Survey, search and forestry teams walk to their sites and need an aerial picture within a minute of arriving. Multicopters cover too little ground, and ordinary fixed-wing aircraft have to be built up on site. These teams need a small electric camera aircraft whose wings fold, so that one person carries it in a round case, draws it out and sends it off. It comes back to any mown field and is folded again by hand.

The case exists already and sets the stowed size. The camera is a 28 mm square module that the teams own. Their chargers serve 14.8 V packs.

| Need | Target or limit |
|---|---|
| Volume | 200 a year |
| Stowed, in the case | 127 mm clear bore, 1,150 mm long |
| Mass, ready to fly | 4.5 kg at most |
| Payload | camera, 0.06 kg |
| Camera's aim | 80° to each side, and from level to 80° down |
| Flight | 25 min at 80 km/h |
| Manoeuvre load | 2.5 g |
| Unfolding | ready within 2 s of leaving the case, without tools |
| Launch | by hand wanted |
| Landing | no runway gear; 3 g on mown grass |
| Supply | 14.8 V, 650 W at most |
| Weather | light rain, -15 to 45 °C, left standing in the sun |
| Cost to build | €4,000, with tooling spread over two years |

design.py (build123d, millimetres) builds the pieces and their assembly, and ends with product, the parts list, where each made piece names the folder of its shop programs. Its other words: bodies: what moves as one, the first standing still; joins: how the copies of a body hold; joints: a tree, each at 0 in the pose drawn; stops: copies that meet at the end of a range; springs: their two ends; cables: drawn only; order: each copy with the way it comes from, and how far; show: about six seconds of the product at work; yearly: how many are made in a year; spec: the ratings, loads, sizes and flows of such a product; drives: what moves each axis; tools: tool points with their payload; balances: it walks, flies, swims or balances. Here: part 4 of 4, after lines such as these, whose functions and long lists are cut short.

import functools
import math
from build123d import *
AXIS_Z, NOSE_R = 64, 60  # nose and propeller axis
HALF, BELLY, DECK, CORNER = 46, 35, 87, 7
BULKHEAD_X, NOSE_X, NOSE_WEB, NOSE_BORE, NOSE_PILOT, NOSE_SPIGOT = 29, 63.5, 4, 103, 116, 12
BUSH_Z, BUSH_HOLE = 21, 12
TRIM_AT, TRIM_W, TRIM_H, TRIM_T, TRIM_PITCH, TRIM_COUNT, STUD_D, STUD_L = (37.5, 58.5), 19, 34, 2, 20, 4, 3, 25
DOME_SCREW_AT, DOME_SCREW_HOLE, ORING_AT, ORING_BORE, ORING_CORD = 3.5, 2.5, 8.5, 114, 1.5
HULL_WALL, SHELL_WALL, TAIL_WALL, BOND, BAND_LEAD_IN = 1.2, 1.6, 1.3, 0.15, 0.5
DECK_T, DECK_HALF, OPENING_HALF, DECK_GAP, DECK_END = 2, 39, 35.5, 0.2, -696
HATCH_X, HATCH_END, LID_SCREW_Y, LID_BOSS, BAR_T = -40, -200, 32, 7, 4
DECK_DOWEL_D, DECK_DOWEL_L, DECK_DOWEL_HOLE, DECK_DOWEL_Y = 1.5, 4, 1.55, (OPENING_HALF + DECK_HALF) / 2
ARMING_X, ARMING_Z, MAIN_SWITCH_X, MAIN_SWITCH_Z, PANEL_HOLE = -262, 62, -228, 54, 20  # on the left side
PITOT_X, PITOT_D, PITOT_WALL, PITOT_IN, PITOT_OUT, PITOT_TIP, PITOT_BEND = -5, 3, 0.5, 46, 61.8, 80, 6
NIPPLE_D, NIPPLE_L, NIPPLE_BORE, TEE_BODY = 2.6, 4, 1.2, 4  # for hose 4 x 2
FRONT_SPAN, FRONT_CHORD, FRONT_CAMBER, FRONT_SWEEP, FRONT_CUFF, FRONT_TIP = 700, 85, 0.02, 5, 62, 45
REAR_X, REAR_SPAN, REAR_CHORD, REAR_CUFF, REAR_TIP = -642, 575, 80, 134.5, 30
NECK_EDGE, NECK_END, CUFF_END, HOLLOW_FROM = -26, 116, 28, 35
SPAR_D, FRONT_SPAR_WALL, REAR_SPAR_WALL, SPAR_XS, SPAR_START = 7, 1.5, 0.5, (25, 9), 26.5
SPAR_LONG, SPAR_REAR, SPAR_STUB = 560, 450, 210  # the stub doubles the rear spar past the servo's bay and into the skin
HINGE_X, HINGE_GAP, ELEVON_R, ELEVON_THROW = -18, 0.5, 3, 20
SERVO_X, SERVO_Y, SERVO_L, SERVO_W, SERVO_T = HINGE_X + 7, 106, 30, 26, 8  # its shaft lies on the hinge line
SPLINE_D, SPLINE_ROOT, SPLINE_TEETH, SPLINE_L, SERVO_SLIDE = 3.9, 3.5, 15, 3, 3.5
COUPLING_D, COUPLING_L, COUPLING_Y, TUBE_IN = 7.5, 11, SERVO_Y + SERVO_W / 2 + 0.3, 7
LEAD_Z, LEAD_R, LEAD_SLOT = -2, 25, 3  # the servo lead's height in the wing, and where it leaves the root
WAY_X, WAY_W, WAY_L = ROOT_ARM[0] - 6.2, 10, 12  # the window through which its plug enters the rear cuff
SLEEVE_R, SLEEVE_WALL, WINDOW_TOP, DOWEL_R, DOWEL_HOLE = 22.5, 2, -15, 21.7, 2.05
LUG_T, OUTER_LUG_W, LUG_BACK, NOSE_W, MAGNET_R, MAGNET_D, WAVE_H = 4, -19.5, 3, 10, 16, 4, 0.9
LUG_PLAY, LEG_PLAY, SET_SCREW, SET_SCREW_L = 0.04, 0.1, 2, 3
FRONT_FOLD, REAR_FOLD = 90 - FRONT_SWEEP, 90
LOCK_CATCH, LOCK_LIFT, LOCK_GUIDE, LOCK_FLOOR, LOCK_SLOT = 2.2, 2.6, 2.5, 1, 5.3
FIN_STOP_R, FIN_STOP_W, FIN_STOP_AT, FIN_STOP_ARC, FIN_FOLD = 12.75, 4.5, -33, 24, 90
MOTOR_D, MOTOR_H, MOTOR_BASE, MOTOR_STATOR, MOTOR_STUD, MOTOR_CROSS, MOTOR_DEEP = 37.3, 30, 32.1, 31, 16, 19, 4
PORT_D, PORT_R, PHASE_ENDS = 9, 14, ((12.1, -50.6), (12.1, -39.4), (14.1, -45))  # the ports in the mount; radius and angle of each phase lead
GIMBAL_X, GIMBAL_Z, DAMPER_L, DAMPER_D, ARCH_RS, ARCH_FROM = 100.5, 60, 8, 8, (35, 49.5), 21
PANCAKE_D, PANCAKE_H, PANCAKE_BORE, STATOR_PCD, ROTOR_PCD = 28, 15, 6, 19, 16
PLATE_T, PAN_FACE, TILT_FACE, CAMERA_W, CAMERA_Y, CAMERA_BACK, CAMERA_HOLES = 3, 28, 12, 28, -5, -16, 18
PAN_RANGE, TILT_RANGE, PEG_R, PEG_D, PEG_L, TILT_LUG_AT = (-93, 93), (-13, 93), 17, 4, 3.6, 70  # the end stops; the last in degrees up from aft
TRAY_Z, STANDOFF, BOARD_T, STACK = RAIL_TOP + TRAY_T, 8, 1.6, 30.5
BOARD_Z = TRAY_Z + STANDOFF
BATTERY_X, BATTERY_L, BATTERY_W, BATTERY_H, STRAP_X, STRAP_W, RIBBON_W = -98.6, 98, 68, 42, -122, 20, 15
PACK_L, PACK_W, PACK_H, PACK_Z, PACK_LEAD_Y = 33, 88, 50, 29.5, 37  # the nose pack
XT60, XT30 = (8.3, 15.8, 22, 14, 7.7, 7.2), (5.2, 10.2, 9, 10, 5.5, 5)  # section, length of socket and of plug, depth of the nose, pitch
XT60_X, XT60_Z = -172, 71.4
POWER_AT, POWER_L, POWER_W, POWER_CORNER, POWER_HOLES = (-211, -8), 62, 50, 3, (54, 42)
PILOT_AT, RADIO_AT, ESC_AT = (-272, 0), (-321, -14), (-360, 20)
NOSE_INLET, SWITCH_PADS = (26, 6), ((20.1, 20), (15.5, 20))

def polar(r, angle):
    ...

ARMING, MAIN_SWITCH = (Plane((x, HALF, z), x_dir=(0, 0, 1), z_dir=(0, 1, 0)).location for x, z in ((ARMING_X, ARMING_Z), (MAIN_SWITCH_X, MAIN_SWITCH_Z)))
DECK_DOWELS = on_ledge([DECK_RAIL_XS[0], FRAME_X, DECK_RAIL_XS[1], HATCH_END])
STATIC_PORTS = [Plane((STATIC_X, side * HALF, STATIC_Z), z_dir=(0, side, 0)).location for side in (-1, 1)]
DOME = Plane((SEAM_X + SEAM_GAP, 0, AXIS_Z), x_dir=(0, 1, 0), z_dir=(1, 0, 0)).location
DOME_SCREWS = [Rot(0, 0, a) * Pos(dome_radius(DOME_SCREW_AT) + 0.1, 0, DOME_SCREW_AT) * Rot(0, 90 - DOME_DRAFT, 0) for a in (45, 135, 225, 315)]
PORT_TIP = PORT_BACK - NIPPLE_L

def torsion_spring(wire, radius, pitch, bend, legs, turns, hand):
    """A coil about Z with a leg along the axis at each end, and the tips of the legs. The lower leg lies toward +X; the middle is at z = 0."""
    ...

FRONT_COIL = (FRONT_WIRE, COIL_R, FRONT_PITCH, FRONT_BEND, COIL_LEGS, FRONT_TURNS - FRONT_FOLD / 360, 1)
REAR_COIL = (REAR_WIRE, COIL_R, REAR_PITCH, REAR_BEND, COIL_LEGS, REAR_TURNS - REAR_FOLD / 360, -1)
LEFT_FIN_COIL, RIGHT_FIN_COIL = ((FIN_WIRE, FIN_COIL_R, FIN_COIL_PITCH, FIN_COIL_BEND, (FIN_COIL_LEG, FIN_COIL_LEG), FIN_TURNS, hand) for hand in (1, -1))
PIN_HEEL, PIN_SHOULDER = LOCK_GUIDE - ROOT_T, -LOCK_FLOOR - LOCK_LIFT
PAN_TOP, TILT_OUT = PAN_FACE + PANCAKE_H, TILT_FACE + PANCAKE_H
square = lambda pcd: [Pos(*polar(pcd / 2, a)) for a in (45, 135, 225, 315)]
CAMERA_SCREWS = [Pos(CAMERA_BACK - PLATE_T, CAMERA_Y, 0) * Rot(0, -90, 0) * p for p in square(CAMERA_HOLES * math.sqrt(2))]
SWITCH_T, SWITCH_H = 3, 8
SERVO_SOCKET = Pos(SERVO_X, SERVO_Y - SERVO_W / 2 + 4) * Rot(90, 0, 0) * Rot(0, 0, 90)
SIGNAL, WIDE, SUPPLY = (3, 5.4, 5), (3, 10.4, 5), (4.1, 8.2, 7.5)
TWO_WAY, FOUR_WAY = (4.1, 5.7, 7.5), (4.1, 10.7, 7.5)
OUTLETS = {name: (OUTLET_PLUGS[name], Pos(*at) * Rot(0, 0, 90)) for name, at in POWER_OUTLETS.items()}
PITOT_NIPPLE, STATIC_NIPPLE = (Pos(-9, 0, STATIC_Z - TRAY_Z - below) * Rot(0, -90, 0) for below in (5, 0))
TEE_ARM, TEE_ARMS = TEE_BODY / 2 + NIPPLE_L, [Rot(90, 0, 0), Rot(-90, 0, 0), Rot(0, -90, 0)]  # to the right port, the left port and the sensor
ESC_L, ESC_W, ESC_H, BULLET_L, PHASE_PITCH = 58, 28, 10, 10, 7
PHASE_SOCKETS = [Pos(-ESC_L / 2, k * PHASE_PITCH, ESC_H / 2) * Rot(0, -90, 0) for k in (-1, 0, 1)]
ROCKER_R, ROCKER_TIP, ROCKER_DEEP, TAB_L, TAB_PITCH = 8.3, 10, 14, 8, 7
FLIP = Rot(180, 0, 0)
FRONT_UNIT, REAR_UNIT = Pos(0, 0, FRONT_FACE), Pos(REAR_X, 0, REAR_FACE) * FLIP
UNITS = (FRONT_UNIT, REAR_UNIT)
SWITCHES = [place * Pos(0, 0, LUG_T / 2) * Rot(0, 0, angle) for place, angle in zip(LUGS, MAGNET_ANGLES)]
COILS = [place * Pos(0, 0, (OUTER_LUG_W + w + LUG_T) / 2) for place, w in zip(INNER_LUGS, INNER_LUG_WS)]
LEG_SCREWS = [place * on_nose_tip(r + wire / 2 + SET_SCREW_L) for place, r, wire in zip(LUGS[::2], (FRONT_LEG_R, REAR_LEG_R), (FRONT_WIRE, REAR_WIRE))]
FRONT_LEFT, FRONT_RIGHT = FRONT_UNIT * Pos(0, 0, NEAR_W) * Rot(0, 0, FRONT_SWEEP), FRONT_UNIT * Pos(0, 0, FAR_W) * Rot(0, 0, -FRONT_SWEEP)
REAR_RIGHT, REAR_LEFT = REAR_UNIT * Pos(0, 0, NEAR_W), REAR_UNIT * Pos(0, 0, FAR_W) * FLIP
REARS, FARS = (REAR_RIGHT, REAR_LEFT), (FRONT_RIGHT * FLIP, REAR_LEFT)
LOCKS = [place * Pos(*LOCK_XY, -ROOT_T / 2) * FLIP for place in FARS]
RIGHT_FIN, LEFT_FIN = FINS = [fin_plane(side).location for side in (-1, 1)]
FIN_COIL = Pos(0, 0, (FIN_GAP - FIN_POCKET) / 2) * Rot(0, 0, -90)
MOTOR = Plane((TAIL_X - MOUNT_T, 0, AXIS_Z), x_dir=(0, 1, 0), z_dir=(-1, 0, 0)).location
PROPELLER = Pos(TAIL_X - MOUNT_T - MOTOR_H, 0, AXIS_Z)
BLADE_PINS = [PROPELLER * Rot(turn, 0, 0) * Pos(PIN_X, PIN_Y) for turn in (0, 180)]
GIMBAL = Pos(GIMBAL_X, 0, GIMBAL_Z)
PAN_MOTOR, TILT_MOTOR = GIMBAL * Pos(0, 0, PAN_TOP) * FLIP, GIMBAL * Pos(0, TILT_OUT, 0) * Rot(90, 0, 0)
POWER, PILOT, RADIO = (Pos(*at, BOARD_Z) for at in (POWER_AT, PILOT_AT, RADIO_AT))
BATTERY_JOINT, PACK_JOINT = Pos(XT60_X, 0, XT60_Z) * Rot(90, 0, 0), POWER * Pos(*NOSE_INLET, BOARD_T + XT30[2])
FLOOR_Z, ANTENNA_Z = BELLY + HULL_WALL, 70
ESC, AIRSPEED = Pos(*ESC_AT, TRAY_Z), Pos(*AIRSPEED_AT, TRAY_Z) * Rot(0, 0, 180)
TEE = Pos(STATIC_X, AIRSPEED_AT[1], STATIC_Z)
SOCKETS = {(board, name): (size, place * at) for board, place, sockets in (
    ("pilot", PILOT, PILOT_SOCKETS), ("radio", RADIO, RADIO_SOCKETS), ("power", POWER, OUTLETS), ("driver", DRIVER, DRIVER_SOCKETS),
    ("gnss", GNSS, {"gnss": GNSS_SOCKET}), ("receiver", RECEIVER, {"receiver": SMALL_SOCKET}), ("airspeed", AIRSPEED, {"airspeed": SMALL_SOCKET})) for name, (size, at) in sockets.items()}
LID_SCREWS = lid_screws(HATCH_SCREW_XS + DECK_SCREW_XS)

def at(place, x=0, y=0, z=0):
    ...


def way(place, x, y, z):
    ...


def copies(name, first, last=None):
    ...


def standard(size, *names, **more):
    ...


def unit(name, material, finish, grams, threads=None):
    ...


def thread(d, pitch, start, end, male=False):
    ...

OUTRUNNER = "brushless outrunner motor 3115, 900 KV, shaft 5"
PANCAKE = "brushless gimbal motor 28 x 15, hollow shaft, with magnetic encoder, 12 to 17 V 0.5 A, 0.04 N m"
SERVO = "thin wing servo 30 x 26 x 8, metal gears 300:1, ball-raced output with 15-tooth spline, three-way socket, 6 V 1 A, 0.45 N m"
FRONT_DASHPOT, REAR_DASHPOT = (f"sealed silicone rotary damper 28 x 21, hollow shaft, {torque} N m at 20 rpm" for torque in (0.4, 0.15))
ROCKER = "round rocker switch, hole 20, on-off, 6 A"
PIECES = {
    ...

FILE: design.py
    **standard("ISO10511 M3", "Blade nut", "Trim nut"),
    **standard(f"STUD M{STUD_D}x{STUD_L}", "Trim stud"),
    **standard(f"ISO4026 M{SET_SCREW}x{SET_SCREW_L}", "Leg screw"),
    **standard("ISO2338 2x6", "Dowel"),
    **standard(f"ISO2338 {DECK_DOWEL_D}x{DECK_DOWEL_L}", "Deck dowel"),
    **standard("DIN6799 4", "Fin clip"),
    **standard(f"MAGNET {MAGNET_D}x2", "Magnet"),
    **standard(f"ORING {ORING_BORE}x{ORING_CORD}", "Dome seal"),
    **standard("BEARING 6805", "Big bearing outer ring", "Big bearing inner ring", grams=11),  # 22 g a bearing
    **standard("BEARING 6801", "Small bearing outer ring", "Small bearing inner ring", grams=3.2),  # 6.4 g a bearing
    "Outer circlip": {**unit("shaft circlip DIN 471 20 x 1.2, groove 19 x 1.3", "spring steel", "blackened spring steel", 1.3), "flexible": True},
    "Inner circlip": {**unit("shaft circlip DIN 471 12 x 1, groove 11.5 x 1.1", "spring steel", "blackened spring steel", 0.5), "flexible": True},
    "Shim": unit("shim ring 20 x 28 x 0.5, steel, DIN 988", "steel", "steel", 1.2),  # chosen in steps of 0.1, to leave the circlip no play
    "Wave washer": {**unit("wave spring washer for bearing 625, 15.6 x 12.8 x 0.2, 20 N", "spring steel", "bright steel", 0.1), "flexible": True},
    "Lead liner": unit("nylon tube 5 x 4", "PA6", "white plastic", 0.5),
    "Front damper case": unit(FRONT_DASHPOT, "PBT-GF30", "black plastic", 11),
    "Front damper rotor": unit(FRONT_DASHPOT, "PBT-GF30", "grey plastic", 3),
    "Rear damper case": unit(REAR_DASHPOT, "PBT-GF30", "black plastic", 11),
    "Rear damper rotor": unit(REAR_DASHPOT, "PBT-GF30", "grey plastic", 3),
    "Driver spacer": unit("nylon spacer 4 x 2.2 x 4", "PA6", "white plastic", 0.04),
    "Foam pad": unit("self-adhesive foam pad 36 x 30 x 2", "foam", "black foam", 0.3),
    "Battery pad": unit("self-adhesive foam pad 40 x 16 x 6", "foam", "black foam", 0.5),
    "Pull ribbon": unit("self-adhesive battery pull ribbon, 15 wide", "fabric", "red fabric", 0.8),
    "Fin bush": unit("flanged plain bush 5 x 7 x 5, flange 11, plastic", "filled pa6 with solid lubricant", "dark grey plastic", 0.22),
    "Cable bush": unit("nylon push-in cable bush for a 9 mm hole, bore 7.2, 2.5 mm panel", "PA6", "black plastic", 0.15),
    "Nose bush": unit("nylon push-in cable bush for a 12 mm hole, bore 9.6, 4 mm panel", "PA6", "black plastic", 0.3),
    "Standoff": unit("hexagon standoff M3 x 8, female-female, 5.5 across flats, aluminium", "aluminium", "aluminium", 0.45, [thread(3, 0.5, [0, 0, z], [0, 0, STANDOFF / 2]) for z in (0, STANDOFF)]),
    "Damper": unit("rubber buffer mount 8 x 8 M3, stud and tapped hole", "rubber NR", "black rubber", 1.5,
                   [thread(3, 0.5, [0, 0, 0], [0, 0, -4], True), thread(3, 0.5, [0, 0, DAMPER_L], [0, 0, DAMPER_L - 4])]),
    "Motor base": unit(OUTRUNNER, "aluminium 7075", "grey anodised", 16, [thread(3, 0.5, [*polar(MOTOR_CROSS / 2, a), 0], [*polar(MOTOR_CROSS / 2, a), MOTOR_DEEP]) for a in (0, 90, 180, 270)]),
    "Motor windings": unit(OUTRUNNER, "copper on silicon steel", "copper", 47.9),
    "Motor bell": unit(OUTRUNNER, "aluminium and steel", "grey anodised", 50.2, [thread(5, 0.8, [0, 0, MOTOR_H], [0, 0, MOTOR_H + MOTOR_STUD], True)]),
    "Blade": unit("folding propeller blade 11 x 7, root 8, pin 3", "PA6-GF30", "#a6a6a6 plastic", 7),
    "Servo case": unit(SERVO, "aluminium", "black anodised", 16),
    "Servo output": unit(SERVO, "steel", "steel", 1.5),
    "Gimbal stator": unit(PANCAKE, "aluminium and steel", "black anodised", 20, [thread(2, 0.4, at(p), at(p, z=4)) for p in square(STATOR_PCD)]),
    "Gimbal rotor": unit(PANCAKE, "aluminium and steel", "grey anodised", 16, [thread(2, 0.4, at(p, z=PANCAKE_H), at(p, z=PANCAKE_H - 4)) for p in square(ROTOR_PCD)]),
    "Camera": unit("HD camera module 28 x 28 with lens and inertial sensor, 7 to 26 V 2 W", "aluminium", "black anodised", 45, [thread(2, 0.4, at(p, z=-PLATE_T), at(p, z=-PLATE_T - 4)) for p in CAMERA_SCREWS]),
    "Gimbal driver": unit("two-axis brushless gimbal controller 36 x 27 with encoder and inertial sensor inputs, 12 to 17 V 2 A", "FR4", "blue plastic", 10),
    "Battery": unit("lithium polymer pack 4S 14.8 V 6200 mAh 25C, with balancing protection board and thermistor, trips at 80 A", "lithium polymer", "#27496d plastic", 590),
    "Nose pack": unit("lithium polymer pack 4S 14.8 V 3200 mAh, with balancing protection board and thermistor, trips at 10 A", "lithium polymer", "#27496d plastic", 305),
    "Strap": unit("hook-and-loop battery strap 20 x 250", "fabric", "black fabric", 5),
    "Battery socket": unit("XT60 cable socket with cover, 60 A", "PA6", "yellow plastic", 4),
    "Battery plug": unit("XT60 cable plug with cover, 60 A", "PA6", "yellow plastic", 4),
    "Pack socket": unit("XT30 board socket, 15 A", "PA6", "yellow plastic", 1),
    "Pack plug": unit("XT30 cable plug, 15 A", "PA6", "yellow plastic", 1),
    "Arming socket": unit("XT60 panel socket, 60 A", "PA6", "black plastic", 7),
    "Arming plug": unit("XT60 arming plug with bridged contacts, motor stop switch, 60 A", "PA6", "black plastic", 4),
    "Main switch": unit(ROCKER, "PA6", "black plastic", 4),
    "Main switch rocker": unit(ROCKER, "PA6", "black plastic", 1),
    "Phase plug": unit("3.5 mm bullet plug with sleeve, 50 A", "brass", "black plastic", 0.8),
    "Signal plug": unit("keyed crimp plug, 4-way, 1.25 mm pitch, 1 A", "PA6", "white plastic", 0.2),
    "Wide plug": unit("keyed crimp plug, 8-way, 1.25 mm pitch, 1 A", "PA6", "white plastic", 0.3),
    **dict.fromkeys(("Supply plug", "Servo plug"), unit("keyed crimp plug JST XH, 3-way, 2.5 mm pitch, 3 A", "PA6", "white plastic", 0.4)),
    "Supply socket": unit("board socket JST XH, 3-way, 2.5 mm pitch, 3 A", "PA6", "white plastic", 0.3),
    "Two-way plug": unit("keyed crimp plug JST XH, 2-way, 2.5 mm pitch, 3 A", "PA6", "white plastic", 0.3),
    "Two-way socket": unit("board socket JST XH, 2-way, 2.5 mm pitch, 3 A", "PA6", "white plastic", 0.2),
    "Four-way plug": unit("keyed crimp plug JST XH, 4-way, 2.5 mm pitch, 3 A", "PA6", "white plastic", 0.5),
    "Four-way socket": unit("board socket JST XH, 4-way, 2.5 mm pitch, 3 A", "PA6", "white plastic", 0.4),
    "Autopilot": unit("flight controller 52 x 52 on 30.5 mm holes, with two inertial units, barometer and servo rail, 5 V 2 W", "FR4", "black plastic", 22),
    "Radio": unit("data and video radio 30.5 mm, 5 V 5 W", "aluminium", "aluminium", 28),
    "Satellite receiver": unit("GNSS receiver with compass and patch antenna, 5 V 0.3 W", "FR4", "#c9b79a plastic", 18),
    "Command receiver": unit("command receiver with ceramic antenna, 5 V 0.3 W", "FR4", "green plastic", 3),
    "Airspeed sensor": unit("differential pressure sensor board with two hose nipples, 5 V", "FR4", "green plastic", 4),
    "Static tee": unit("nylon hose tee for 2 mm bore", "PA6", "white plastic", 0.15),
    "Antenna": unit("self-adhesive flat antenna 80 x 14", "FR4", "black plastic", 3),
    "Wing switch": unit("Hall-effect cylinder switch with saddle, 5 V", "PA6", "black plastic", 1),
    "Speed controller": unit("sensorless brushless speed controller 60 A, 4S, opto-isolated, with brake, current and voltage telemetry, bullet sockets and heat sink", "aluminium", "red anodised", 48),
}

NEAR_WINGS, FAR_WINGS = ("front left wing", "rear right wing"), ("front right wing", "rear left wing")
SLEEVE_NAMES, INNER_LUG_NAMES = ("Front sleeve-1", "Rear sleeve-1"), ("Front inner lug-1", "Rear inner lug-1")
SUPPORT_NAMES, INNER_SHAFT_NAMES = ("Front support-1", "Support-1"), ("Front inner shaft-1", "Inner shaft-1")
SPRING_NAMES, CAP_NAMES, SIDES = ("Front spring-1", "Rear spring-1"), ("Hub cap-1", "Rear cap-1"), ("right", "left")
FIN_NAMES, FIN_SPRING_NAMES = ("Right fin-1", "Left fin-1"), ("Right fin spring-1", "Left fin spring-1")
PANELS = {  # root, cuff, main spar, second spar, skin, tip
    "front left wing": ("Near root-1", "Left cuff-1", "Front spar-1", "Front spar-2", "Front skin-1", "Left tip-1"),
    "front right wing": ("Far root-1", "Right cuff-1", "Front spar-3", "Front spar-4", "Front skin-2", "Right tip-1"),
    "rear right wing": ("Near root-2", "Rear cuff-1", "Rear spar-1", "Stub spar-1", "Rear skin-1", "Rear tip-1"),
    "rear left wing": ("Far root-2", "Rear cuff-2", "Rear spar-2", "Stub spar-2", "Rear skin-2", "Rear tip-2")}
PANEL_PLACES = dict(zip(PANELS, (FRONT_LEFT, FRONT_RIGHT * FLIP, REAR_RIGHT, REAR_LEFT)))
REAR_WINGS = (NEAR_WINGS[1], FAR_WINGS[1])
PLUG_NAMES = {key: f"{name}-{k}" for kind, name in ((SIGNAL, "Signal plug"), (WIDE, "Wide plug"), (SUPPLY, "Supply plug"), (TWO_WAY, "Two-way plug"), (FOUR_WAY, "Four-way plug"))
              for k, key in enumerate([key for key, (size, _) in SOCKETS.items() if size == kind], 1)}
BOARD_NAMES = {"pilot": "Autopilot-1", "radio": "Radio-1", "gnss": "Satellite receiver-1", "receiver": "Command receiver-1", "airspeed": "Airspeed sensor-1", "driver": "Gimbal driver-1"}
OUTLET_NAMES = dict(zip(OUTLETS, ["Two-way socket-1", *copies("Supply socket", 1, 2), "Four-way socket-1"]))
X, Y, Z, BACK, RIGHT, BELOW = [1, 0, 0], [0, 1, 0], [0, 0, 1], [-1, 0, 0], [0, -1, 0], [0, 0, -1]


def put(names, source, travel):
    return {"put": [names] if isinstance(names, str) else names, "from": source, "travel": travel}


def hinge(name, on, moves, place, axis, span=None, **more):
    return {"name": name, "type": "hinge", "on": on, "moves": moves, "at": at(place), "axis": way(place, *axis), **({"range": span} if span else {}), **more}


bodies = {"body": ["Hull-1"], **{wing: list(names) for wing, names in PANELS.items()}}
joins, joints, stops, springs, drives, groups = [], [], [], [], [], []

# The two pivot units. Each fold runs from 0, open, to the folded stop, and the pulled lock frees both panels of its unit.
# The damper works between the two shafts: a front panel opens in 0.6 s and meets its stop at about 2.5 rad/s.
for k, (end, place, near, far, fold, coil, sleeve) in enumerate(zip(("Front", "Rear"), UNITS, NEAR_WINGS, FAR_WINGS, (FRONT_FOLD, REAR_FOLD), (FRONT_COIL, REAR_COIL), SLEEVE_NAMES)):
    one = lambda name: f"{name}-{k + 1}"
    two = lambda name: copies(name, 2 * k + 1, 2 * k + 2)
    four = lambda name: copies(name, 4 * k + 1, 4 * k + 4)
    out, inward, hand, lock = way(place, 0, 0, 1), way(place, 0, 0, -1), coil[-1], f"{end.lower()} lock"
    support, shafts, lugs = SUPPORT_NAMES[k], (one("Outer shaft"), INNER_SHAFT_NAMES[k]), (one("Outer lug"), INNER_LUG_NAMES[k])
    dashpot, arbor = [f"{end} damper case-1", f"{end} damper rotor-1"], [] if k else ["Arbor-1"]
    bodies[near] += [shafts[0], lugs[0], dashpot[0], *map(one, ("Spacer", "Shim", "Outer circlip", "Leg screw", "Thrust washer")), *two("Big bearing inner ring"), *two("Small bearing outer ring"), two("Magnet")[0], *four("Root screw")]
    bodies[far] += [shafts[1], lugs[1], dashpot[1], *arbor, *map(one, ("Inner spacer", "Wave washer", "Inner circlip")), CAP_NAMES[k], *two("Small bearing inner ring"), two("Magnet")[1]]
    bodies[f"{lock} pin"] = [one("Lock pin"), one("Lock knob")]
    for wing, sense, lug_name in zip((near, far), (hand, -hand), lugs):
        name = wing.replace("wing", "fold")
        joints.append(hinge(name, "body", wing, place, (0, 0, sense), [0, fold], after={lock: LOCK_LIFT, **({} if k else {"right fin fold": FIN_FOLD, "left fin fold": FIN_FOLD})}))
        stops += [{"joint": name, "at": angle, "between": [lug_name, sleeve]} for angle in (0, fold)]
    joints.append({"name": lock, "type": "slide", "on": far, "moves": f"{lock} pin", "at": at(LOCKS[k]), "axis": out, "range": [0, LOCK_LIFT]})
    stops += [{"joint": lock, "at": lift, "between": [one(name), one("Far root")]} for lift, name in ((0, "Lock knob"), (LOCK_LIFT, "Lock pin"))]
    tips = torsion_spring(*coil)[1]
    springs += [{"copy": SPRING_NAMES[k], "from": [far, at(COILS[k], *tips[0])], "to": [near, at(COILS[k], *tips[1])]},
                {"copy": one("Lock spring"), "from": [f"{lock} pin", at(LOCKS[k], z=PIN_HEEL)], "to": [far, at(LOCKS[k], z=-LOCK_FLOOR)]}]
    joins += [[sleeve, support, "glue"], [one("Dowel"), support, "glue"], *[[one(f"{which} circlip"), shaft, "snap"] for which, shaft in zip(("Outer", "Inner"), shafts)],
              *[[ring, seat, "press"] for kind, seat in (("Big bearing outer ring", support), ("Big bearing inner ring", shafts[0]),
                                                         ("Small bearing outer ring", shafts[0]), ("Small bearing inner ring", shafts[1])) for ring in two(kind)],
              *[[name, shaft, "glue"] for name, shaft in (*zip(lugs, shafts), *zip(dashpot, shafts))],
              *[[magnet, lug_name, "glue"] for magnet, lug_name in zip(two("Magnet"), lugs)], *[[switch, sleeve, "glue"] for switch in two("Wing switch")]]
    ring_pair = lambda size, n: [two(f"{size} bearing {ring} ring")[n] for ring in ("outer", "inner")]
    # No press force passes through the balls. The small bearings go on the inner shaft first, the second by both its rings until it meets the spacer.
    groups.append({"group": f"{end.lower()} inner shaft", "steps": [
        {"put": [shafts[1]]}, put(ring_pair("Small", 0), inward, 80), put(one("Spacer"), inward, 80), put(ring_pair("Small", 1), inward, 80)]})
    groups.append({"group": f"{end.lower()} pivot", "steps": [
        # The outer shaft enters the first big bearing over a tube anvil; the second is pressed by both its rings, with support and shaft on a stepped nest.
        {"put": [support]}, put(one("Dowel"), inward, 10), put(ring_pair("Big", 0), out, 12), put(shafts[0], out, 35), put(ring_pair("Big", 1), inward, 25), put(sleeve, inward, 25),
        put(one("Shim"), inward, 60), put(lugs[0], inward, 60), put(two("Magnet")[0], inward, 60), put(one("Outer circlip"), inward, 60),
        put(f"@{end.lower()} inner shaft", out, 80),  # pressed by a tube on the outer ring
        put(one("Inner spacer"), inward, 60), put(dashpot, inward, 50), *[put(name, inward, 30) for name in arbor], put(one("Wave washer"), inward, 12), put(SPRING_NAMES[k], inward, 60),
        put(one("Leg screw"), way(LEG_SCREWS[k], 0, 0, 1), 10),
        # The spring goes in slack. The inner lug is started on the flats and the long leg, just clear of the sleeve's end. A 12 mm spanner on the
        # shaft's head winds the spring by its free angle, 170 degrees in front and 120 at the rear, and the lug is pushed home into both windows.
        put(lugs[1], inward, 12), put(two("Magnet")[1], inward, 12), put(one("Inner circlip"), inward, 10),
        *[put(name, way(p, 1, 0, 0), 10) for name, p in zip(two("Wing switch"), SWITCHES[2 * k:])]]})

bodies[FAR_WINGS[1]].append("Lead liner-1")
joins.append(["Lead liner-1", INNER_SHAFT_NAMES[1], "glue"])
groups[1]["steps"].append(put("Lead liner-1", Z, 70))  # both servo leads are threaded through this unit on the bench, and then get their plugs

# The four panels; the far ones carry a lock, and the rear ones a servo and an elevon.
cover_steps = []
for wing, (root, cuff_name, main_spar, second_spar, skin, tip) in PANELS.items():
    place = PANEL_PLACES[wing]
    outward, under, over = way(place, 0, 1, 0), way(place, 0, 0, -1), way(place, 0, 0, 1)
    joins += [[cuff_name, root, "glue"], [main_spar, root, "glue"], [second_spar, root, "glue"], [skin, main_spar, "glue"], [skin, second_spar, "glue"],
              [skin, cuff_name, "glue"], [tip, skin, "glue"]]
    if wing not in REAR_WINGS:
        steps = [{"put": [cuff_name]}, put(root, under, 15), put([main_spar, second_spar], outward, 50), put(skin, outward, SPAR_LONG), put(tip, outward, 15)]
    else:
        k = REAR_WINGS.index(wing)
        side, one = SIDES[k], lambda name: f"{name}-{k + 1}"
        screws, knuckles = (copies(name, 3 * k + 1, 3 * k + 3) for name in ("Servo screw", "Knuckle"))
        servo = [one("Servo case"), one("Servo output")]
        into_bay = lambda names, slide: {"put": names, "path": [way(place, 0, -slide, 0), way(place, 0, 0, -15)]}
        bodies[wing] += [servo[0], one("Servo plug"), one("Servo cover"), *screws, *knuckles]
        bodies[f"{side} elevon"] = [one("Elevon"), one("Torque tube"), one("Coupling"), servo[1]]
        joins += [[one("Elevon"), one("Torque tube"), "glue"], [one("Coupling"), one("Torque tube"), "glue"], [one("Coupling"), servo[1], "press"],
                  [one("Servo plug"), servo[0], "press"], *[[name, skin, "glue"] for name in knuckles]]
        joints.append(hinge(f"{side} servo", wing, f"{side} elevon", place * Pos(HINGE_X, COUPLING_Y), (0, 1 if k else -1, 0), [-ELEVON_THROW, ELEVON_THROW]))
        drives.append({"joint": f"{side} servo", "by": servo, "rated": 0.2, "peak": 0.45, "speed": 500})
        groups.append({"group": f"{side} elevon", "steps": [{"put": [one("Elevon")]}, put(knuckles, X, 10), put(one("Torque tube"), outward, 440)]})
        steps = [{"put": [cuff_name]}, put(root, under, 15), put([main_spar, second_spar], outward, 130), put(skin, outward, SPAR_REAR), put(f"@{side} elevon", outward, 440), put(tip, outward, 15),
                 into_bay([one("Coupling")], TUBE_IN + 1), into_bay(servo, SERVO_SLIDE),
                 # Just before the panel is mounted, the plug on its lead goes in by the window and along the hollow to the servo.
                 {"put": [one("Servo plug")], "path": [way(place, 0, HOLLOW_FROM + (WAY_L + SUPPLY[2]) / 2 - SERVO_SOCKET.position.Y, 0), way(place, WAY_X - SERVO_X, 0, 0), way(place, 0, 0, -15)]}]
        cover_steps += [put(one("Servo cover"), under, 10), put(screws, under, 10)]
    if wing in FAR_WINGS:
        k = FAR_WINGS.index(wing) + 1
        steps += [put(f"Lock spring-{k}", over, 15), put(f"Lock pin-{k}", over, 20), put(f"Lock knob-{k}", under, 10)]
    groups.append({"group": wing, "steps": steps})

# The fins. They are folded first, and rise last.
fin_steps = []
for k, (place, side, fin, coil) in enumerate(zip(FINS, SIDES, FIN_NAMES, (RIGHT_FIN_COIL, LEFT_FIN_COIL))):
    one = lambda name: f"{name}-{k + 1}"
    out, inward, name = way(place, 0, 0, 1), way(place, 0, 0, -1), f"{side} fin fold"
    bodies[f"{side} fin"] = [fin, one("Fin shaft"), one("Fin clip")]
    joins += [[one("Fin shaft"), fin, "glue"], *[[bush, "Tail frame-1", "press"] for bush in copies("Fin bush", 2 * k + 1, 2 * k + 2)]]
    joints.append(hinge(name, "body", f"{side} fin", place, (0, 0, coil[-1]), [0, FIN_FOLD]))
    stops += [{"joint": name, "at": end, "between": [fin, "Tail frame-1"]} for end in (0, FIN_FOLD)]
    tips = torsion_spring(*coil)[1]
    springs.append({"copy": FIN_SPRING_NAMES[k], "from": ["body", at(place * FIN_COIL, *tips[0])], "to": [f"{side} fin", at(place * FIN_COIL, *tips[1])]})
    groups.append({"group": f"{side} fin", "steps": [{"put": [fin]}, put(one("Fin shaft"), out, 35)]})
    fin_steps += [put(f"Fin bush-{2 * k + 1}", out, 20), {"put": [f"Fin bush-{2 * k + 2}"], "path": [[6 * v for v in inward], [-40, 0, 0]]},
                  put(FIN_SPRING_NAMES[k], out, 25), put(f"@{side} fin", out, 35), put(one("Fin clip"), BACK, 35)]

# Propeller and camera
bodies.update({"propeller": ["Motor bell-1", "Propeller yoke-1", "Spinner-1", *copies("Blade screw", 1, 2), *copies("Blade nut", 1, 2)], "first blade": ["Blade-1"], "second blade": ["Blade-2"],
               "gimbal yoke": ["Gimbal yoke-1", "Gimbal rotor-1", "Gimbal stator-2", *copies("Gimbal screw", 5, 12)],
               "camera": ["Cradle-1", "Gimbal rotor-2", "Camera-1", *copies("Gimbal screw", 13, 20)]})
joints += [hinge("propeller", "body", "propeller", PROPELLER, BACK),
           *[hinge(f"{which} blade fold", "propeller", f"{which} blade", place, BELOW, [0, 90], holds_by="load") for which, place in zip(("first", "second"), BLADE_PINS)],
           hinge("pan", "body", "gimbal yoke", GIMBAL, Z, list(PAN_RANGE)), hinge("tilt", "gimbal yoke", "camera", GIMBAL, Y, list(TILT_RANGE))]
stops += [{"joint": f"{which} blade fold", "at": end, "between": [blade_name, "Propeller yoke-1"]} for which, blade_name in zip(("first", "second"), copies("Blade", 1, 2)) for end in (0, 90)]
stops += [{"joint": name, "at": end, "between": ["Gimbal yoke-1", other]} for name, ends, other in (("pan", PAN_RANGE, "Gimbal bracket-1"), ("tilt", TILT_RANGE, "Cradle-1")) for end in ends]
drives += [{"joint": "propeller", "by": ["Motor base-1", "Motor bell-1"], "rated": 0.4, "peak": 0.6, "speed": 60000},
           *[{"joint": name, "by": [f"Gimbal stator-{k}", f"Gimbal rotor-{k}"], "rated": 0.025, "peak": 0.04, "speed": 120} for k, name in ((1, "pan"), (2, "tilt"))]]

DECK_RAILS, TRAY_STANDOFFS, PHASE_PLUGS = copies("Deck rail", 1, 4), copies("Standoff", 1, 12), copies("Phase plug", 1, 3)
TRIM_STUD_NAMES, DECK_DOWEL_NAMES = copies("Trim stud", 1, 2), copies("Deck dowel", 1, len(DECK_DOWELS))
LID_INSERTS = {"Deck bar-1": copies("Small insert", 1, 4), "Frame-1": copies("Small insert", 5, 6), "Tail frame-1": copies("Small insert", 7, 10),
               **{rail: [f"Small insert-{n}", f"Small insert-{n + 2}"] for rail, n in zip(DECK_RAILS, (11, 12, 15, 16))}}
joins += [*[[name, "Hull-1", "glue"] for name in ("Fore body-1", "Tail frame-1", "Frame-1", "Battery frame-1", "Deck bar-1", *DECK_RAILS, "Battery tray-1", "Avionics tray-1", "Arming socket-1")],
          ["Nose frame-1", "Fore body-1", "glue"], ["Skid-1", "Fore body-1", "glue"], ["Pitot-1", "Nose frame-1", "glue"], ["Tail skid-1", "Tail frame-1", "glue"], ["Battery socket-1", "Battery frame-1", "glue"],
          *[[name, "Avionics tray-1", "glue"] for name in TRAY_STANDOFFS],  # so that they cannot turn when a board is changed
          # These stick on with double-sided tape, and peel off again
          *[[name, "Hull-1", "glue"] for name in ("Antenna-1", BOARD_NAMES["gnss"], BOARD_NAMES["receiver"])], *[[name, "Avionics tray-1", "glue"] for name in ("Speed controller-1", BOARD_NAMES["airspeed"])],
          ["Foam pad-1", "Nose plate-1", "glue"], ["Battery pad-1", "Battery frame-1", "glue"], ["Pull ribbon-1", "Battery-1", "glue"],
          *[[name, "Power board-1", "solder"] for name in ("Pack socket-1", *OUTLET_NAMES.values())],
          ["Strap-1", "Battery-1", "tie"], ["Strap-1", "Battery tray-1", "tie"],  # it closes with hook and loop
          ["Cable bush-1", "Motor mount-1", "press"], ["Nose bush-1", "Nose plate-1", "press"], ["Main switch-1", "Hull-1", "snap"], *[[name, "Nose plate-1", "press"] for name in TRIM_STUD_NAMES],
          *[[name, host, "glue"] for name, host in zip(DECK_DOWEL_NAMES, (*DECK_RAILS[:2], *["Frame-1"] * 2, *DECK_RAILS[2:], *["Deck bar-1"] * 2))],
          *[[name, "Hull-1", "glue"] for name in copies("Static port", 1, 2)], ["Static tee-1", "Battery frame-1", "glue"],
          # Plugs hold by their sprung contacts, and inserts are knurled and melted in
          *[[f"{name} plug-1", f"{name} socket-1", "press"] for name in ("Battery", "Pack", "Arming")], *[[name, "Speed controller-1", "press"] for name in PHASE_PLUGS],
          *[[name, BOARD_NAMES.get(board) or OUTLET_NAMES[socket_name], "press"] for (board, socket_name), name in PLUG_NAMES.items()],
          *[[name, host, "press"] for host, names in (*LID_INSERTS.items(), ("Nose frame-1", copies("Support insert", 1, 4) + copies("Nose insert", 1, 4)),
                                                      ("Tail frame-1", copies("Support insert", 5, 8) + copies("Mount insert", 1, 4))) for name in names]]

plugs_of = lambda *boards: [name for (board, _), name in PLUG_NAMES.items() if board in boards]
under_ledge = lambda rails: [{"put": [name], "path": [[0, -8 * side, 0], [0, 0, 15]]} for name, side in zip(rails, (-1, 1))]
# Screws in metal threads, the caps, the lock knobs and the spinner are set with threadlocker.
order = [
    *groups,
    {"group": "avionics", "steps": [
        {"put": ["Avionics tray-1"]}, put(TRAY_STANDOFFS, Z, 10), put(copies("Tray screw", 1, 12), BELOW, 10),
        put(["Power board-1", *[BOARD_NAMES[name] for name in ("pilot", "radio", "airspeed")]], Z, 20), put(["Pack socket-1", *OUTLET_NAMES.values()], Z, 10), put(copies("Board screw", 1, 12), Z, 15)]},
    {"group": "nose frame", "steps": [{"put": ["Nose frame-1"]}, put(copies("Support insert", 1, 4), Z, 15), put(copies("Nose insert", 1, 4), X, 15)]},
    {"group": "nose", "steps": [{"put": ["Fore body-1"]}, put("@nose frame", X, 120), put("Skid-1", BELOW, 10), put("Pitot-1", Y, 20)]},
    {"group": "tail", "steps": [
        {"put": ["Tail frame-1"]}, put(LID_INSERTS["Tail frame-1"], Z, 10), put(copies("Support insert", 5, 8), BELOW, 12), put(copies("Mount insert", 1, 4), BACK, 12), put("Tail skid-1", BELOW, 10)]},
    {"group": "drive", "steps": [
        {"put": ["Motor mount-1"]}, put("Cable bush-1", X, 10), put(["Motor base-1", "Motor windings-1", "Motor bell-1"], BACK, 10), put(copies("Motor screw", 1, 4), X, 10)]},
    {"group": "propeller", "steps": [
        {"put": ["Propeller yoke-1"]}, put(copies("Blade", 1, 2), BACK, 20), put("Blade screw-1", Z, 25), put("Blade screw-2", BELOW, 25), put("Blade nut-1", BELOW, 10), put("Blade nut-2", Z, 10)]},
    {"group": "camera", "steps": [
        {"put": ["Cradle-1"]}, put(["Gimbal stator-2", "Gimbal rotor-2"], Y, 10), put(copies("Gimbal screw", 13, 16), RIGHT, 35), put("Camera-1", X, 35), put(copies("Gimbal screw", 17, 20), BACK, 10)]},
    {"group": "gimbal", "steps": [
        {"put": ["Gimbal yoke-1"]}, put(["Gimbal stator-1", "Gimbal rotor-1"], Z, 10), put(copies("Gimbal screw", 5, 8), BELOW, 45), put("@camera", RIGHT, 50), put(copies("Gimbal screw", 9, 12), Y, 10)]},

    {"group": "camera nose", "steps": [
        {"put": ["Nose plate-1"]}, put(TRIM_STUD_NAMES, BACK, STUD_L + 5), put("Nose bush-1", X, 20), put("Foam pad-1", BACK, 5), put(copies("Driver spacer", 1, 4), X, 15), put("Gimbal driver-1", X, 15), put(copies("Driver screw", 1, 4), X, 20),
        # If the finished aircraft, on its balance, asks for more or fewer weights, the dome comes off and the camera is turned to the right.
        *[put(name, X, STUD_L) for name in copies("Trim weight", 1, TRIM_COUNT)], put(copies("Trim nut", 1, 2), X, STUD_L),
        put(copies("Damper", 1, 4), X, 20), put("Gimbal bracket-1", X, 15), put(copies("Bracket screw", 1, 4), X, 45), put("@gimbal", X, 45), put(copies("Gimbal screw", 1, 4), Z, 20), put(plugs_of("driver"), X, 55)]},
    {"put": ["Hull-1"]}, put("@tail", BACK, 20), *under_ledge(DECK_RAILS[:2]), put(DECK_DOWEL_NAMES[:2], Z, 10), put("Frame-1", X, 355), put(DECK_DOWEL_NAMES[2:4], Z, 10),
    *under_ledge(DECK_RAILS[2:]), put(DECK_DOWEL_NAMES[4:6], Z, 10), put("@avionics", X, 340), put("Deck bar-1", X, 155), put(DECK_DOWEL_NAMES[6:], Z, 10), put("Battery frame-1", X, 125), put("Battery tray-1", X, 95), put("@nose", X, 20),
    put([name for host, names in LID_INSERTS.items() if host != "Tail frame-1" for name in names], Z, 10), put("Battery pad-1", X, 10),
    *[{"put": [name], "path": [[0, -3 * side, 0], [0, 0, 12], [0, -11 * side, 0], [0, 0, 35]]} for name, side in zip(copies("Static port", 1, 2), (-1, 1))], put("Static tee-1", Z, 45),
    # The battery's socket, the arming socket and the speed controller are soldered to their leads on the bench.
    put(["Battery socket-1", BOARD_NAMES["gnss"], BOARD_NAMES["receiver"]], Z, 55), {"put": ["Arming socket-1"], "path": [[0, -3, 0], [12, 0, 6], [0, -16, 0], [0, 0, 38]]},
    {"put": ["Speed controller-1"], "path": [[0, 0, 20], [0, -10, 0], [0, 0, 35]]}, {"put": ["Antenna-1"], "path": [[0, 20, 0], [0, 0, 30]]}, put(["Main switch-1", "Main switch rocker-1"], Y, 25),
    put("@front pivot", Z, 75), put(copies("Support screw", 1, 4), Z, 15), put("@rear pivot", BELOW, 60), put(copies("Support screw", 5, 8), BELOW, 15),
    *fin_steps, put("@drive", BACK, 10), put(copies("Mount screw", 1, 4), BACK, 10), put("@propeller", BACK, 25), put("Spinner-1", BACK, 10),
    put("Nose pack-1", X, 45), put("@camera nose", X, 20), put(copies("Nose screw", 1, 4), X, 60),
    put("Dome seal-1", X, 45), put("Dome-1", X, 60), *[put(name, way(DOME * place, 0, 0, 1), 10) for name, place in zip(copies("Dome screw", 1, 4), DOME_SCREWS)],
    *[step for k, out in enumerate((Z, BELOW)) for step in (
        put(f"@{NEAR_WINGS[k]}", out, 45), put(copies("Root screw", 4 * k + 1, 4 * k + 4), out, 30), put(f"Thrust washer-{k + 1}", out, 30), put(f"@{FAR_WINGS[k]}", out, 35), put(CAP_NAMES[k], out, 10))],
    *cover_steps, {"put": PHASE_PLUGS, "path": [[-30, 0, 0], [0, 0, 50]]},
    {"put": plugs_of("power"), "path": [[0, 0, 12], [-30, 0, 0], [0, 0, 30]]}, put(plugs_of("pilot", "radio", "gnss", "receiver"), Z, 50), {"put": plugs_of("airspeed"), "path": [[0, 0, 25], [-5, -5, 0], [0, 0, 25]]},
    put("Deck-1", Z, 10), put(copies("Lid screw", 3, len(LID_SCREWS)), Z, 10),
    put("Battery-1", Z, 55), put("Pull ribbon-1", Z, 40), {"put": ["Strap-1"], "in_place": "threaded"}, {"put": ["Battery plug-1"], "path": [[0, -10, 0], [0, 0, 30]]}, put("Pack plug-1", Z, 40),
    {"put": ["Hatch-1"], "turn": {"at": [HATCH_X, 0, DECK - DECK_T], "axis": Y, "angle": 1}, "path": [[-12, 0, 0], [0, 0, 30]]}, put(copies("Lid screw", 1, 2), Z, 10),
    put("Arming plug-1", Y, 10)]


def lead(d, colours, *corners):
    """A lead through its rounded corners, as one core of diameter d for each colour. A corner is (x, y, z), followed by the body's name if that moves."""
    colours = colours.split()
    spread = d / 2 / math.sin(math.pi / len(colours)) if len(colours) > 1 else 0
    radius = CABLE_BEND * d + spread
    points = [Vector(*corner[:3]) for corner in corners]
    ways = [(b - a).normalized() for a, b in zip(points, points[1:])]
    marks = [(0, points[0], ways[0])]
    for k, (into, out) in enumerate(zip(ways, ways[1:]), 1):
        half = math.radians(into.get_angle(out)) / 2
        reach, bulge = radius * math.tan(half), radius * (1 / math.cos(half) - 1)
        marks += [(k, points[k] - into * reach, into), (k, points[k] + (out - into).normalized() * bulge, (into + out).normalized()), (k, points[k] + out * reach, out)]
    marks.append((-1, points[-1], ways[-1]))
    cores = []
    for n, colour in enumerate(colours):
        last, through = ways[0], []
        side = Plane((0, 0, 0), z_dir=last).from_local_coords(polar(spread, 360 * n / len(colours)))
        for k, point, along in marks:
            side, last = side - (last + along) * side.dot(along) / (1 + last.dot(along)), along  # the cores lie side by side without twist
            through.append([(*corners[k], "body")[3], [round(v, 3) for v in point + side], [round(v, 4) for v in along]])
        cores.append({"d": d, "finish": f"{colour} rubber", "through": through})
    return cores


def rising(point, z):
    """A lead's end on a plug or pad, and the corner above it."""
    return [point, (*point[:2], z)]


def plug_end(board, name, height, aside=0):
    """A lead's end on a plug, and the corner at that height over the board."""
    size, place = SOCKETS[board, name]
    return [at(place, 0, aside, z) for z in (BOARD_T + 1 + size[2], height)]


def on(body, place, *points):
    return [(*at(place, *point), body) for point in points]


def from_driver(name, aside, height):
    """From the gimbal driver through the bush, under nose pack and pivot, and up into the lane beside the battery."""
    start = plug_end("driver", name, 14 + aside, 2 * aside * (name == "gimbal"))
    return [*start, (start[1][0], 1.1 * aside, BUSH_Z + aside), (56, 1.1 * aside, BUSH_Z + aside), (40, 1.1 * aside, 14 + aside), (-22, 1.1 * aside, 14 + aside),
            (-29 - 1.5 * aside, -31, 29), (-35 - 2 * aside, -LANE_Y, BOARD_Z + height)]


def through_pan(name, side):
    """From the gimbal driver over the bracket and down the pan motor's shaft."""
    top = GIMBAL_Z + PAN_TOP + PLATE_T + 4.5
    return [*plug_end("driver", name, 11.5), (83 + side, -27 - side, 94), (85 + side, -10 - side, top), (GIMBAL_X, -side, top), *on("gimbal yoke", GIMBAL, (side, 0, PAN_FACE - PLATE_T))]


def switch_end(k, *points):
    return on("body", SWITCHES[k], (SLEEVE_R + SWITCH_T, 0, 0), (SLEEVE_R + SWITCH_T + 6, 0, 0)) + list(points)


def servo_end(k, *points):
    """From the servo's plug through the cuff's hollow to the root."""
    return on(REAR_WINGS[k], REARS[k], (SERVO_X, SERVO_Y - SERVO_W / 2 + 4 - SUPPLY[2], 0), (SERVO_X, 60, 0), (0, 40, LEAD_Z), *points)


CABLE_BEND, LANE_Y, HEAVY_Y = 3.3, 39.3, 35.5
PLUS_Z, MINUS_Z = (XT60_Z + side * XT60[5] / 2 for side in (-1, 1))
ESC_FRONT, ESC_Z = ESC_AT[0] + ESC_L / 2, TRAY_Z + ESC_H / 2
ARMING_IN, ARMING_OUT = ((ARMING_X + side * math.sqrt((PANEL_HOLE / 2 - 0.1) ** 2 - (PLUS_Z - ARMING_Z) ** 2), HEAVY_Y, PLUS_Z) for side in (1, -1))
from_socket = lambda z: [(XT60_X, XT60[2], z), (XT60_X, HEAVY_Y, z)]
into_esc = lambda y: [(ESC_FRONT + 13, ESC_AT[1] + y, ESC_Z), (ESC_FRONT, ESC_AT[1] + y, ESC_Z)]
PHASES, ENCODER = "grey white blue", "red black green"

# Rails. The two packs are never joined; each has its own protection board, and both are unplugged and charged under the hatch.
#   14.8 V, 45 A, motor: battery, XT60 plug, arming plug, speed controller; 12 AWG. Pulling the arming plug cuts the propeller drive.
#   14.8 V, 3 A, systems: nose pack, XT30 plug, 5 A fuse on the power board, main switch; 20 AWG. The switch cuts every other drive, and the throttle signal. It feeds:
#     14.8 V, 1.2 A, camera: 2 A fuse, gimbal driver, which feeds both gimbal motors and the camera; 22 AWG in 3 A plugs, as the next three.
#     5 V, 0.6 A, avionics: converter on the power board, autopilot, which feeds receivers, sensor and switches. A third core reports the pack's voltage.
#     5 V, 1 A, radio: the same converter, by its own lead.
#     6 V, 2 A, servos: second converter on the power board, the autopilot's servo rail.
# Loads and inputs
#   Propeller motor: three thin-walled 14 AWG phase leads with bullet plugs to the speed controller; it is sensorless, and the controller brakes it.
#     The controller takes the autopilot's throttle lead, and reports the battery's current and voltage by it.
#   Right and left servo, with their position feedback: autopilot, one three-core 26 AWG lead each, through the support's slot and the lined inner shaft, to a plug in the servo.
#   Pan and tilt motor: gimbal driver, three phase cores and three encoder cores each.
#   Camera: two supply cores, four for its inertial sensor and a micro-coaxial video line, through both hollow shafts to the same driver.
#   Gimbal driver: signal lead from the autopilot, screened video lead to the radio. Radio: data lead from the autopilot, coax to the antenna.
#   Four wing switches, each worked by the magnet in its lug: autopilot inputs, which inhibit the motor until all panels are open.
#   Satellite receiver, command receiver, airspeed sensor: autopilot, one sheathed lead each.
#     One hose joins the pitot to the sensor; its static side is piped through the tee to the ports in both sides of the hull, and is closed to the cooling air.
#     The satellite receiver with the compass lies 230 mm behind the battery current and 190 mm from the radio's antenna.
LEADS = [
    *[lead(4, colour, (BATTERY_X - BATTERY_L / 2, -28.5, z), (XT60_X, -28.5, z), (XT60_X, -XT60[3], z)) for colour, z in (("red", PLUS_Z), ("black", MINUS_Z))],
    lead(4, "red", *from_socket(PLUS_Z), ARMING_IN),
    lead(4, "red", ARMING_OUT, (-288, HEAVY_Y, PLUS_Z), *into_esc(8)),
    lead(4, "black", *from_socket(MINUS_Z), (-292, HEAVY_Y, MINUS_Z), *into_esc(-1)),
    *[lead(2.2, colour, *on("body", ESC * PHASE_SOCKETS[k + 1], (0, 0, BULLET_L), (0, 0, BULLET_L + 15)), (-450, 28.5 + 2.5 * k, 74.5), (-662 - k, 28.5 + 2.5 * k, 74.5),
           *on("body", MOTOR, *[(*polar(*PHASE_ENDS[k + 1]), along) for along in (-14 + 2 * k, MOTOR_DEEP + 0.4)])) for k, colour in ((-1, "blue"), (0, "yellow"), (1, "black"))],
    lead(1.8, "red black", (BULKHEAD_X, -PACK_LEAD_Y, 54), (15, -PACK_LEAD_Y, 54), (-20, -LANE_Y, 78), (POWER_AT[0] + NOSE_INLET[0], -LANE_Y, 78), *rising(at(PACK_JOINT, z=XT30[3]), 78)[::-1]),
    *[lead(1.8, "red", *rising(at(MAIN_SWITCH, 2.4, side * TAB_PITCH / 2, 2 - ROCKER_DEEP - TAB_L), z), *rising(at(POWER, *pad, BOARD_T), z)[::-1]) for side, pad, z in zip((-1, 1), SWITCH_PADS, (67, 63))],
    lead(1.3, "red black white", *plug_end("power", "avionics", 21), *plug_end("pilot", "avionics", 21)[::-1]),
    lead(1.3, "red black", *plug_end("power", "radio supply", 25), *plug_end("radio", "radio supply", 25)[::-1]),
    lead(1.3, "orange black", *plug_end("power", "servos", 16), *plug_end("pilot", "servos", 16)[::-1]),
    lead(1.3, "red black", *from_driver("gimbal supply", 2, 15.5), (-180, -LANE_Y, BOARD_Z + 15.5), *plug_end("power", "gimbal supply", 15.5)[::-1]),
    lead(1.4, "grey", *from_driver("gimbal", -0.2, 19), (-225, -LANE_Y, BOARD_Z + 19), *plug_end("pilot", "gimbal", 19)[::-1]),
    lead(1.4, "yellow", *from_driver("gimbal", -1.8, 22), (-290, -LANE_Y, BOARD_Z + 22), *plug_end("radio", "video", 22)[::-1]),
    lead(1.4, "grey", *plug_end("pilot", "radio", 12.5), *plug_end("radio", "radio", 12.5)[::-1]),
    lead(1.4, "grey", *plug_end("gnss", "gnss", 19), (-500, -LANE_Y, 55), (-290, -LANE_Y, 55), *plug_end("pilot", "gnss", 16)[::-1]),
    lead(1.4, "grey", *plug_end("receiver", "receiver", 12.5), (-415, -LANE_Y, 47), (-259, -LANE_Y, 47), (-259, -LANE_Y, BOARD_Z + 14), *plug_end("pilot", "receiver", 14)[::-1]),
    lead(1.4, "grey", *plug_end("airspeed", "airspeed", 13), (-214, 20.5, 53), (-238, 20.5, 53), (-248, 22.5, 61), *plug_end("pilot", "airspeed", 13)[::-1]),
    lead(1.4, "white", *plug_end("pilot", "throttle", 13), (-302, 19, 61), *into_esc(-10)),
    lead(1.2, "black", *on("body", RADIO, (-3, -11, BOARD_T + 4), (-3, -20, BOARD_T + 4), (-3, -22, ANTENNA_Z - BOARD_Z)), (RADIO_AT[0] - 3, HULL_WALL + 1 - HALF, ANTENNA_Z)),
    lead(1.2, "white", *switch_end(0, (-36, 28, 70), (-38, -LANE_Y, 74.5), (-215, -LANE_Y, 74.5), *plug_end("pilot", "front switches", 31, 1.2)[::-1])),
    lead(1.2, "white", *switch_end(1, (-26, -22, 42), (-41, -30, 66), (-47, -LANE_Y, 72.5), (-205, -LANE_Y, 72.5), *plug_end("pilot", "front switches", 30, -1.2)[::-1])),
    lead(1.2, "white", *switch_end(2, (-610, -LANE_Y, 59), (-420, -LANE_Y, 59), (-380, -10, 70), *plug_end("pilot", "rear switches", 22, 1.2)[::-1])),
    lead(1.2, "white", *switch_end(3, (-560, -18, 74), *plug_end("pilot", "rear switches", 28, -1.2)[::-1])),
    lead(0.7, "black red orange", *servo_end(0, (0, LEAD_R, LEAD_Z)), *on("body", REAR_UNIT, (0, LEAD_R, -10), (0, 36, -10)),
         (-615, -LANE_Y, 51), (-290, -LANE_Y, 51), *plug_end("pilot", "right servo", 16)[::-1]),
    lead(0.7, "black red orange", *servo_end(1, (0, 0, LEAD_Z)), (REAR_X, 0, 84), (-618, 6, 84), (-608, 10, 80), (-380, 13, 78), *plug_end("pilot", "left servo", 28)[::-1]),
    lead(0.5, f"{PHASES} {ENCODER}", *plug_end("driver", "pan", 16), (88, -36, 92), at(PAN_MOTOR, 0, PANCAKE_D / 2 + 10, 2.3), at(PAN_MOTOR, 0, PANCAKE_D / 2, 2.3)),
    lead(0.5, f"{PHASES} {ENCODER}", *through_pan("tilt", -1), *on("gimbal yoke", GIMBAL, (-1, TILT_OUT - 2.3, PAN_FACE - PLATE_T), (-1, TILT_OUT - 2.3, PANCAKE_D / 2))),
    lead(0.5, "red black orange brown white blue yellow", *through_pan("camera", 1), *on("gimbal yoke", GIMBAL, (1, TILT_FACE + 7, PAN_FACE - PLATE_T), (1, TILT_OUT + 4, 15), (1, TILT_OUT + 4, 0)),
         *on("camera", GIMBAL, (1, CAMERA_Y + CAMERA_W / 2 - 0.2, 0))),
    lead(4, "clear", (PITOT_X, PITOT_IN, AXIS_Z), (PITOT_X, 32.5, AXIS_Z), (-24, 32.5, AXIS_Z), (-46, LANE_Y, AXIS_Z - 2), (-140, LANE_Y, 44.5), (-166, LANE_Y, 44.5),
         *on("body", AIRSPEED * PITOT_NIPPLE, (0, 0, 14), (0, 0, NIPPLE_L))),
    *[lead(4, "clear", at(TEE * arm, z=TEE_ARM), end) for arm, end in zip(TEE_ARMS, (*[at(place, z=PORT_TIP) for place in STATIC_PORTS], at(AIRSPEED * STATIC_NIPPLE, z=NIPPLE_L)))]]
cables = [core for cores in LEADS for core in cores]

folds = lambda which, angle: {name: angle for name in which}
FIN_FOLDS, BLADE_FOLDS = ("right fin fold", "left fin fold"), ("first blade fold", "second blade fold")
LOCK_SLIDES = ("front lock", "rear lock")
FRONT_FOLDS, REAR_FOLDS = ("front left fold", "front right fold"), ("rear right fold", "rear left fold")

product = {
    "name": "Folding tandem-wing camera UAV",
    "yearly": 200,
    "pieces": PIECES,
    "bodies": bodies,
    "joins": joins,
    "joints": joints,
    "stops": stops,
    "springs": springs,
    "drives": drives,
    "tools": [{"on": "Cradle-1", "at": at(GIMBAL), "payload_kg": 0.06}],
    "balances": True,
    "cables": cables,
    "order": order,
    "show": [
        {"move": {**folds(FIN_FOLDS, FIN_FOLD), **folds(LOCK_SLIDES, LOCK_LIFT)}, "seconds": 0.5},
        {"move": {**folds(FRONT_FOLDS, FRONT_FOLD), **folds(REAR_FOLDS, REAR_FOLD)}, "seconds": 1.2},
        {"move": folds(FRONT_FOLDS + REAR_FOLDS, 0), "seconds": 0.7},
        {"move": {**folds(FIN_FOLDS + LOCK_SLIDES, 0), **folds(BLADE_FOLDS, 90)}, "seconds": 0.5},
        {"move": {"propeller": 1080, "right servo": ELEVON_THROW, "left servo": -ELEVON_THROW, "pan": 60, "tilt": 45}, "seconds": 1.2, "steady": True},
        {"move": {"propeller": 2160, "right servo": -ELEVON_THROW, "left servo": ELEVON_THROW, "pan": -60, "tilt": 80}, "seconds": 1.2, "steady": True},
        {"move": {"propeller": 2880, "right servo": 0, "left servo": 0, "pan": 0, "tilt": 0}, "seconds": 0.8, "steady": True}],
    "spec": {"grams": 4000, "volts": 14.8, "watts": 650,
             "loads": [{"on": "Front skin-1", "newtons": 31.3, "way": Z, "at": at(FRONT_LEFT, SPAR_XS[0], FRONT_SPAN / 2)},  # a panel's lift at 2.5 g
                       {"on": "Rear skin-1", "newtons": 17.8, "way": Z, "at": at(REAR_RIGHT, SPAR_XS[0], REAR_SPAN / 2)}]},
}
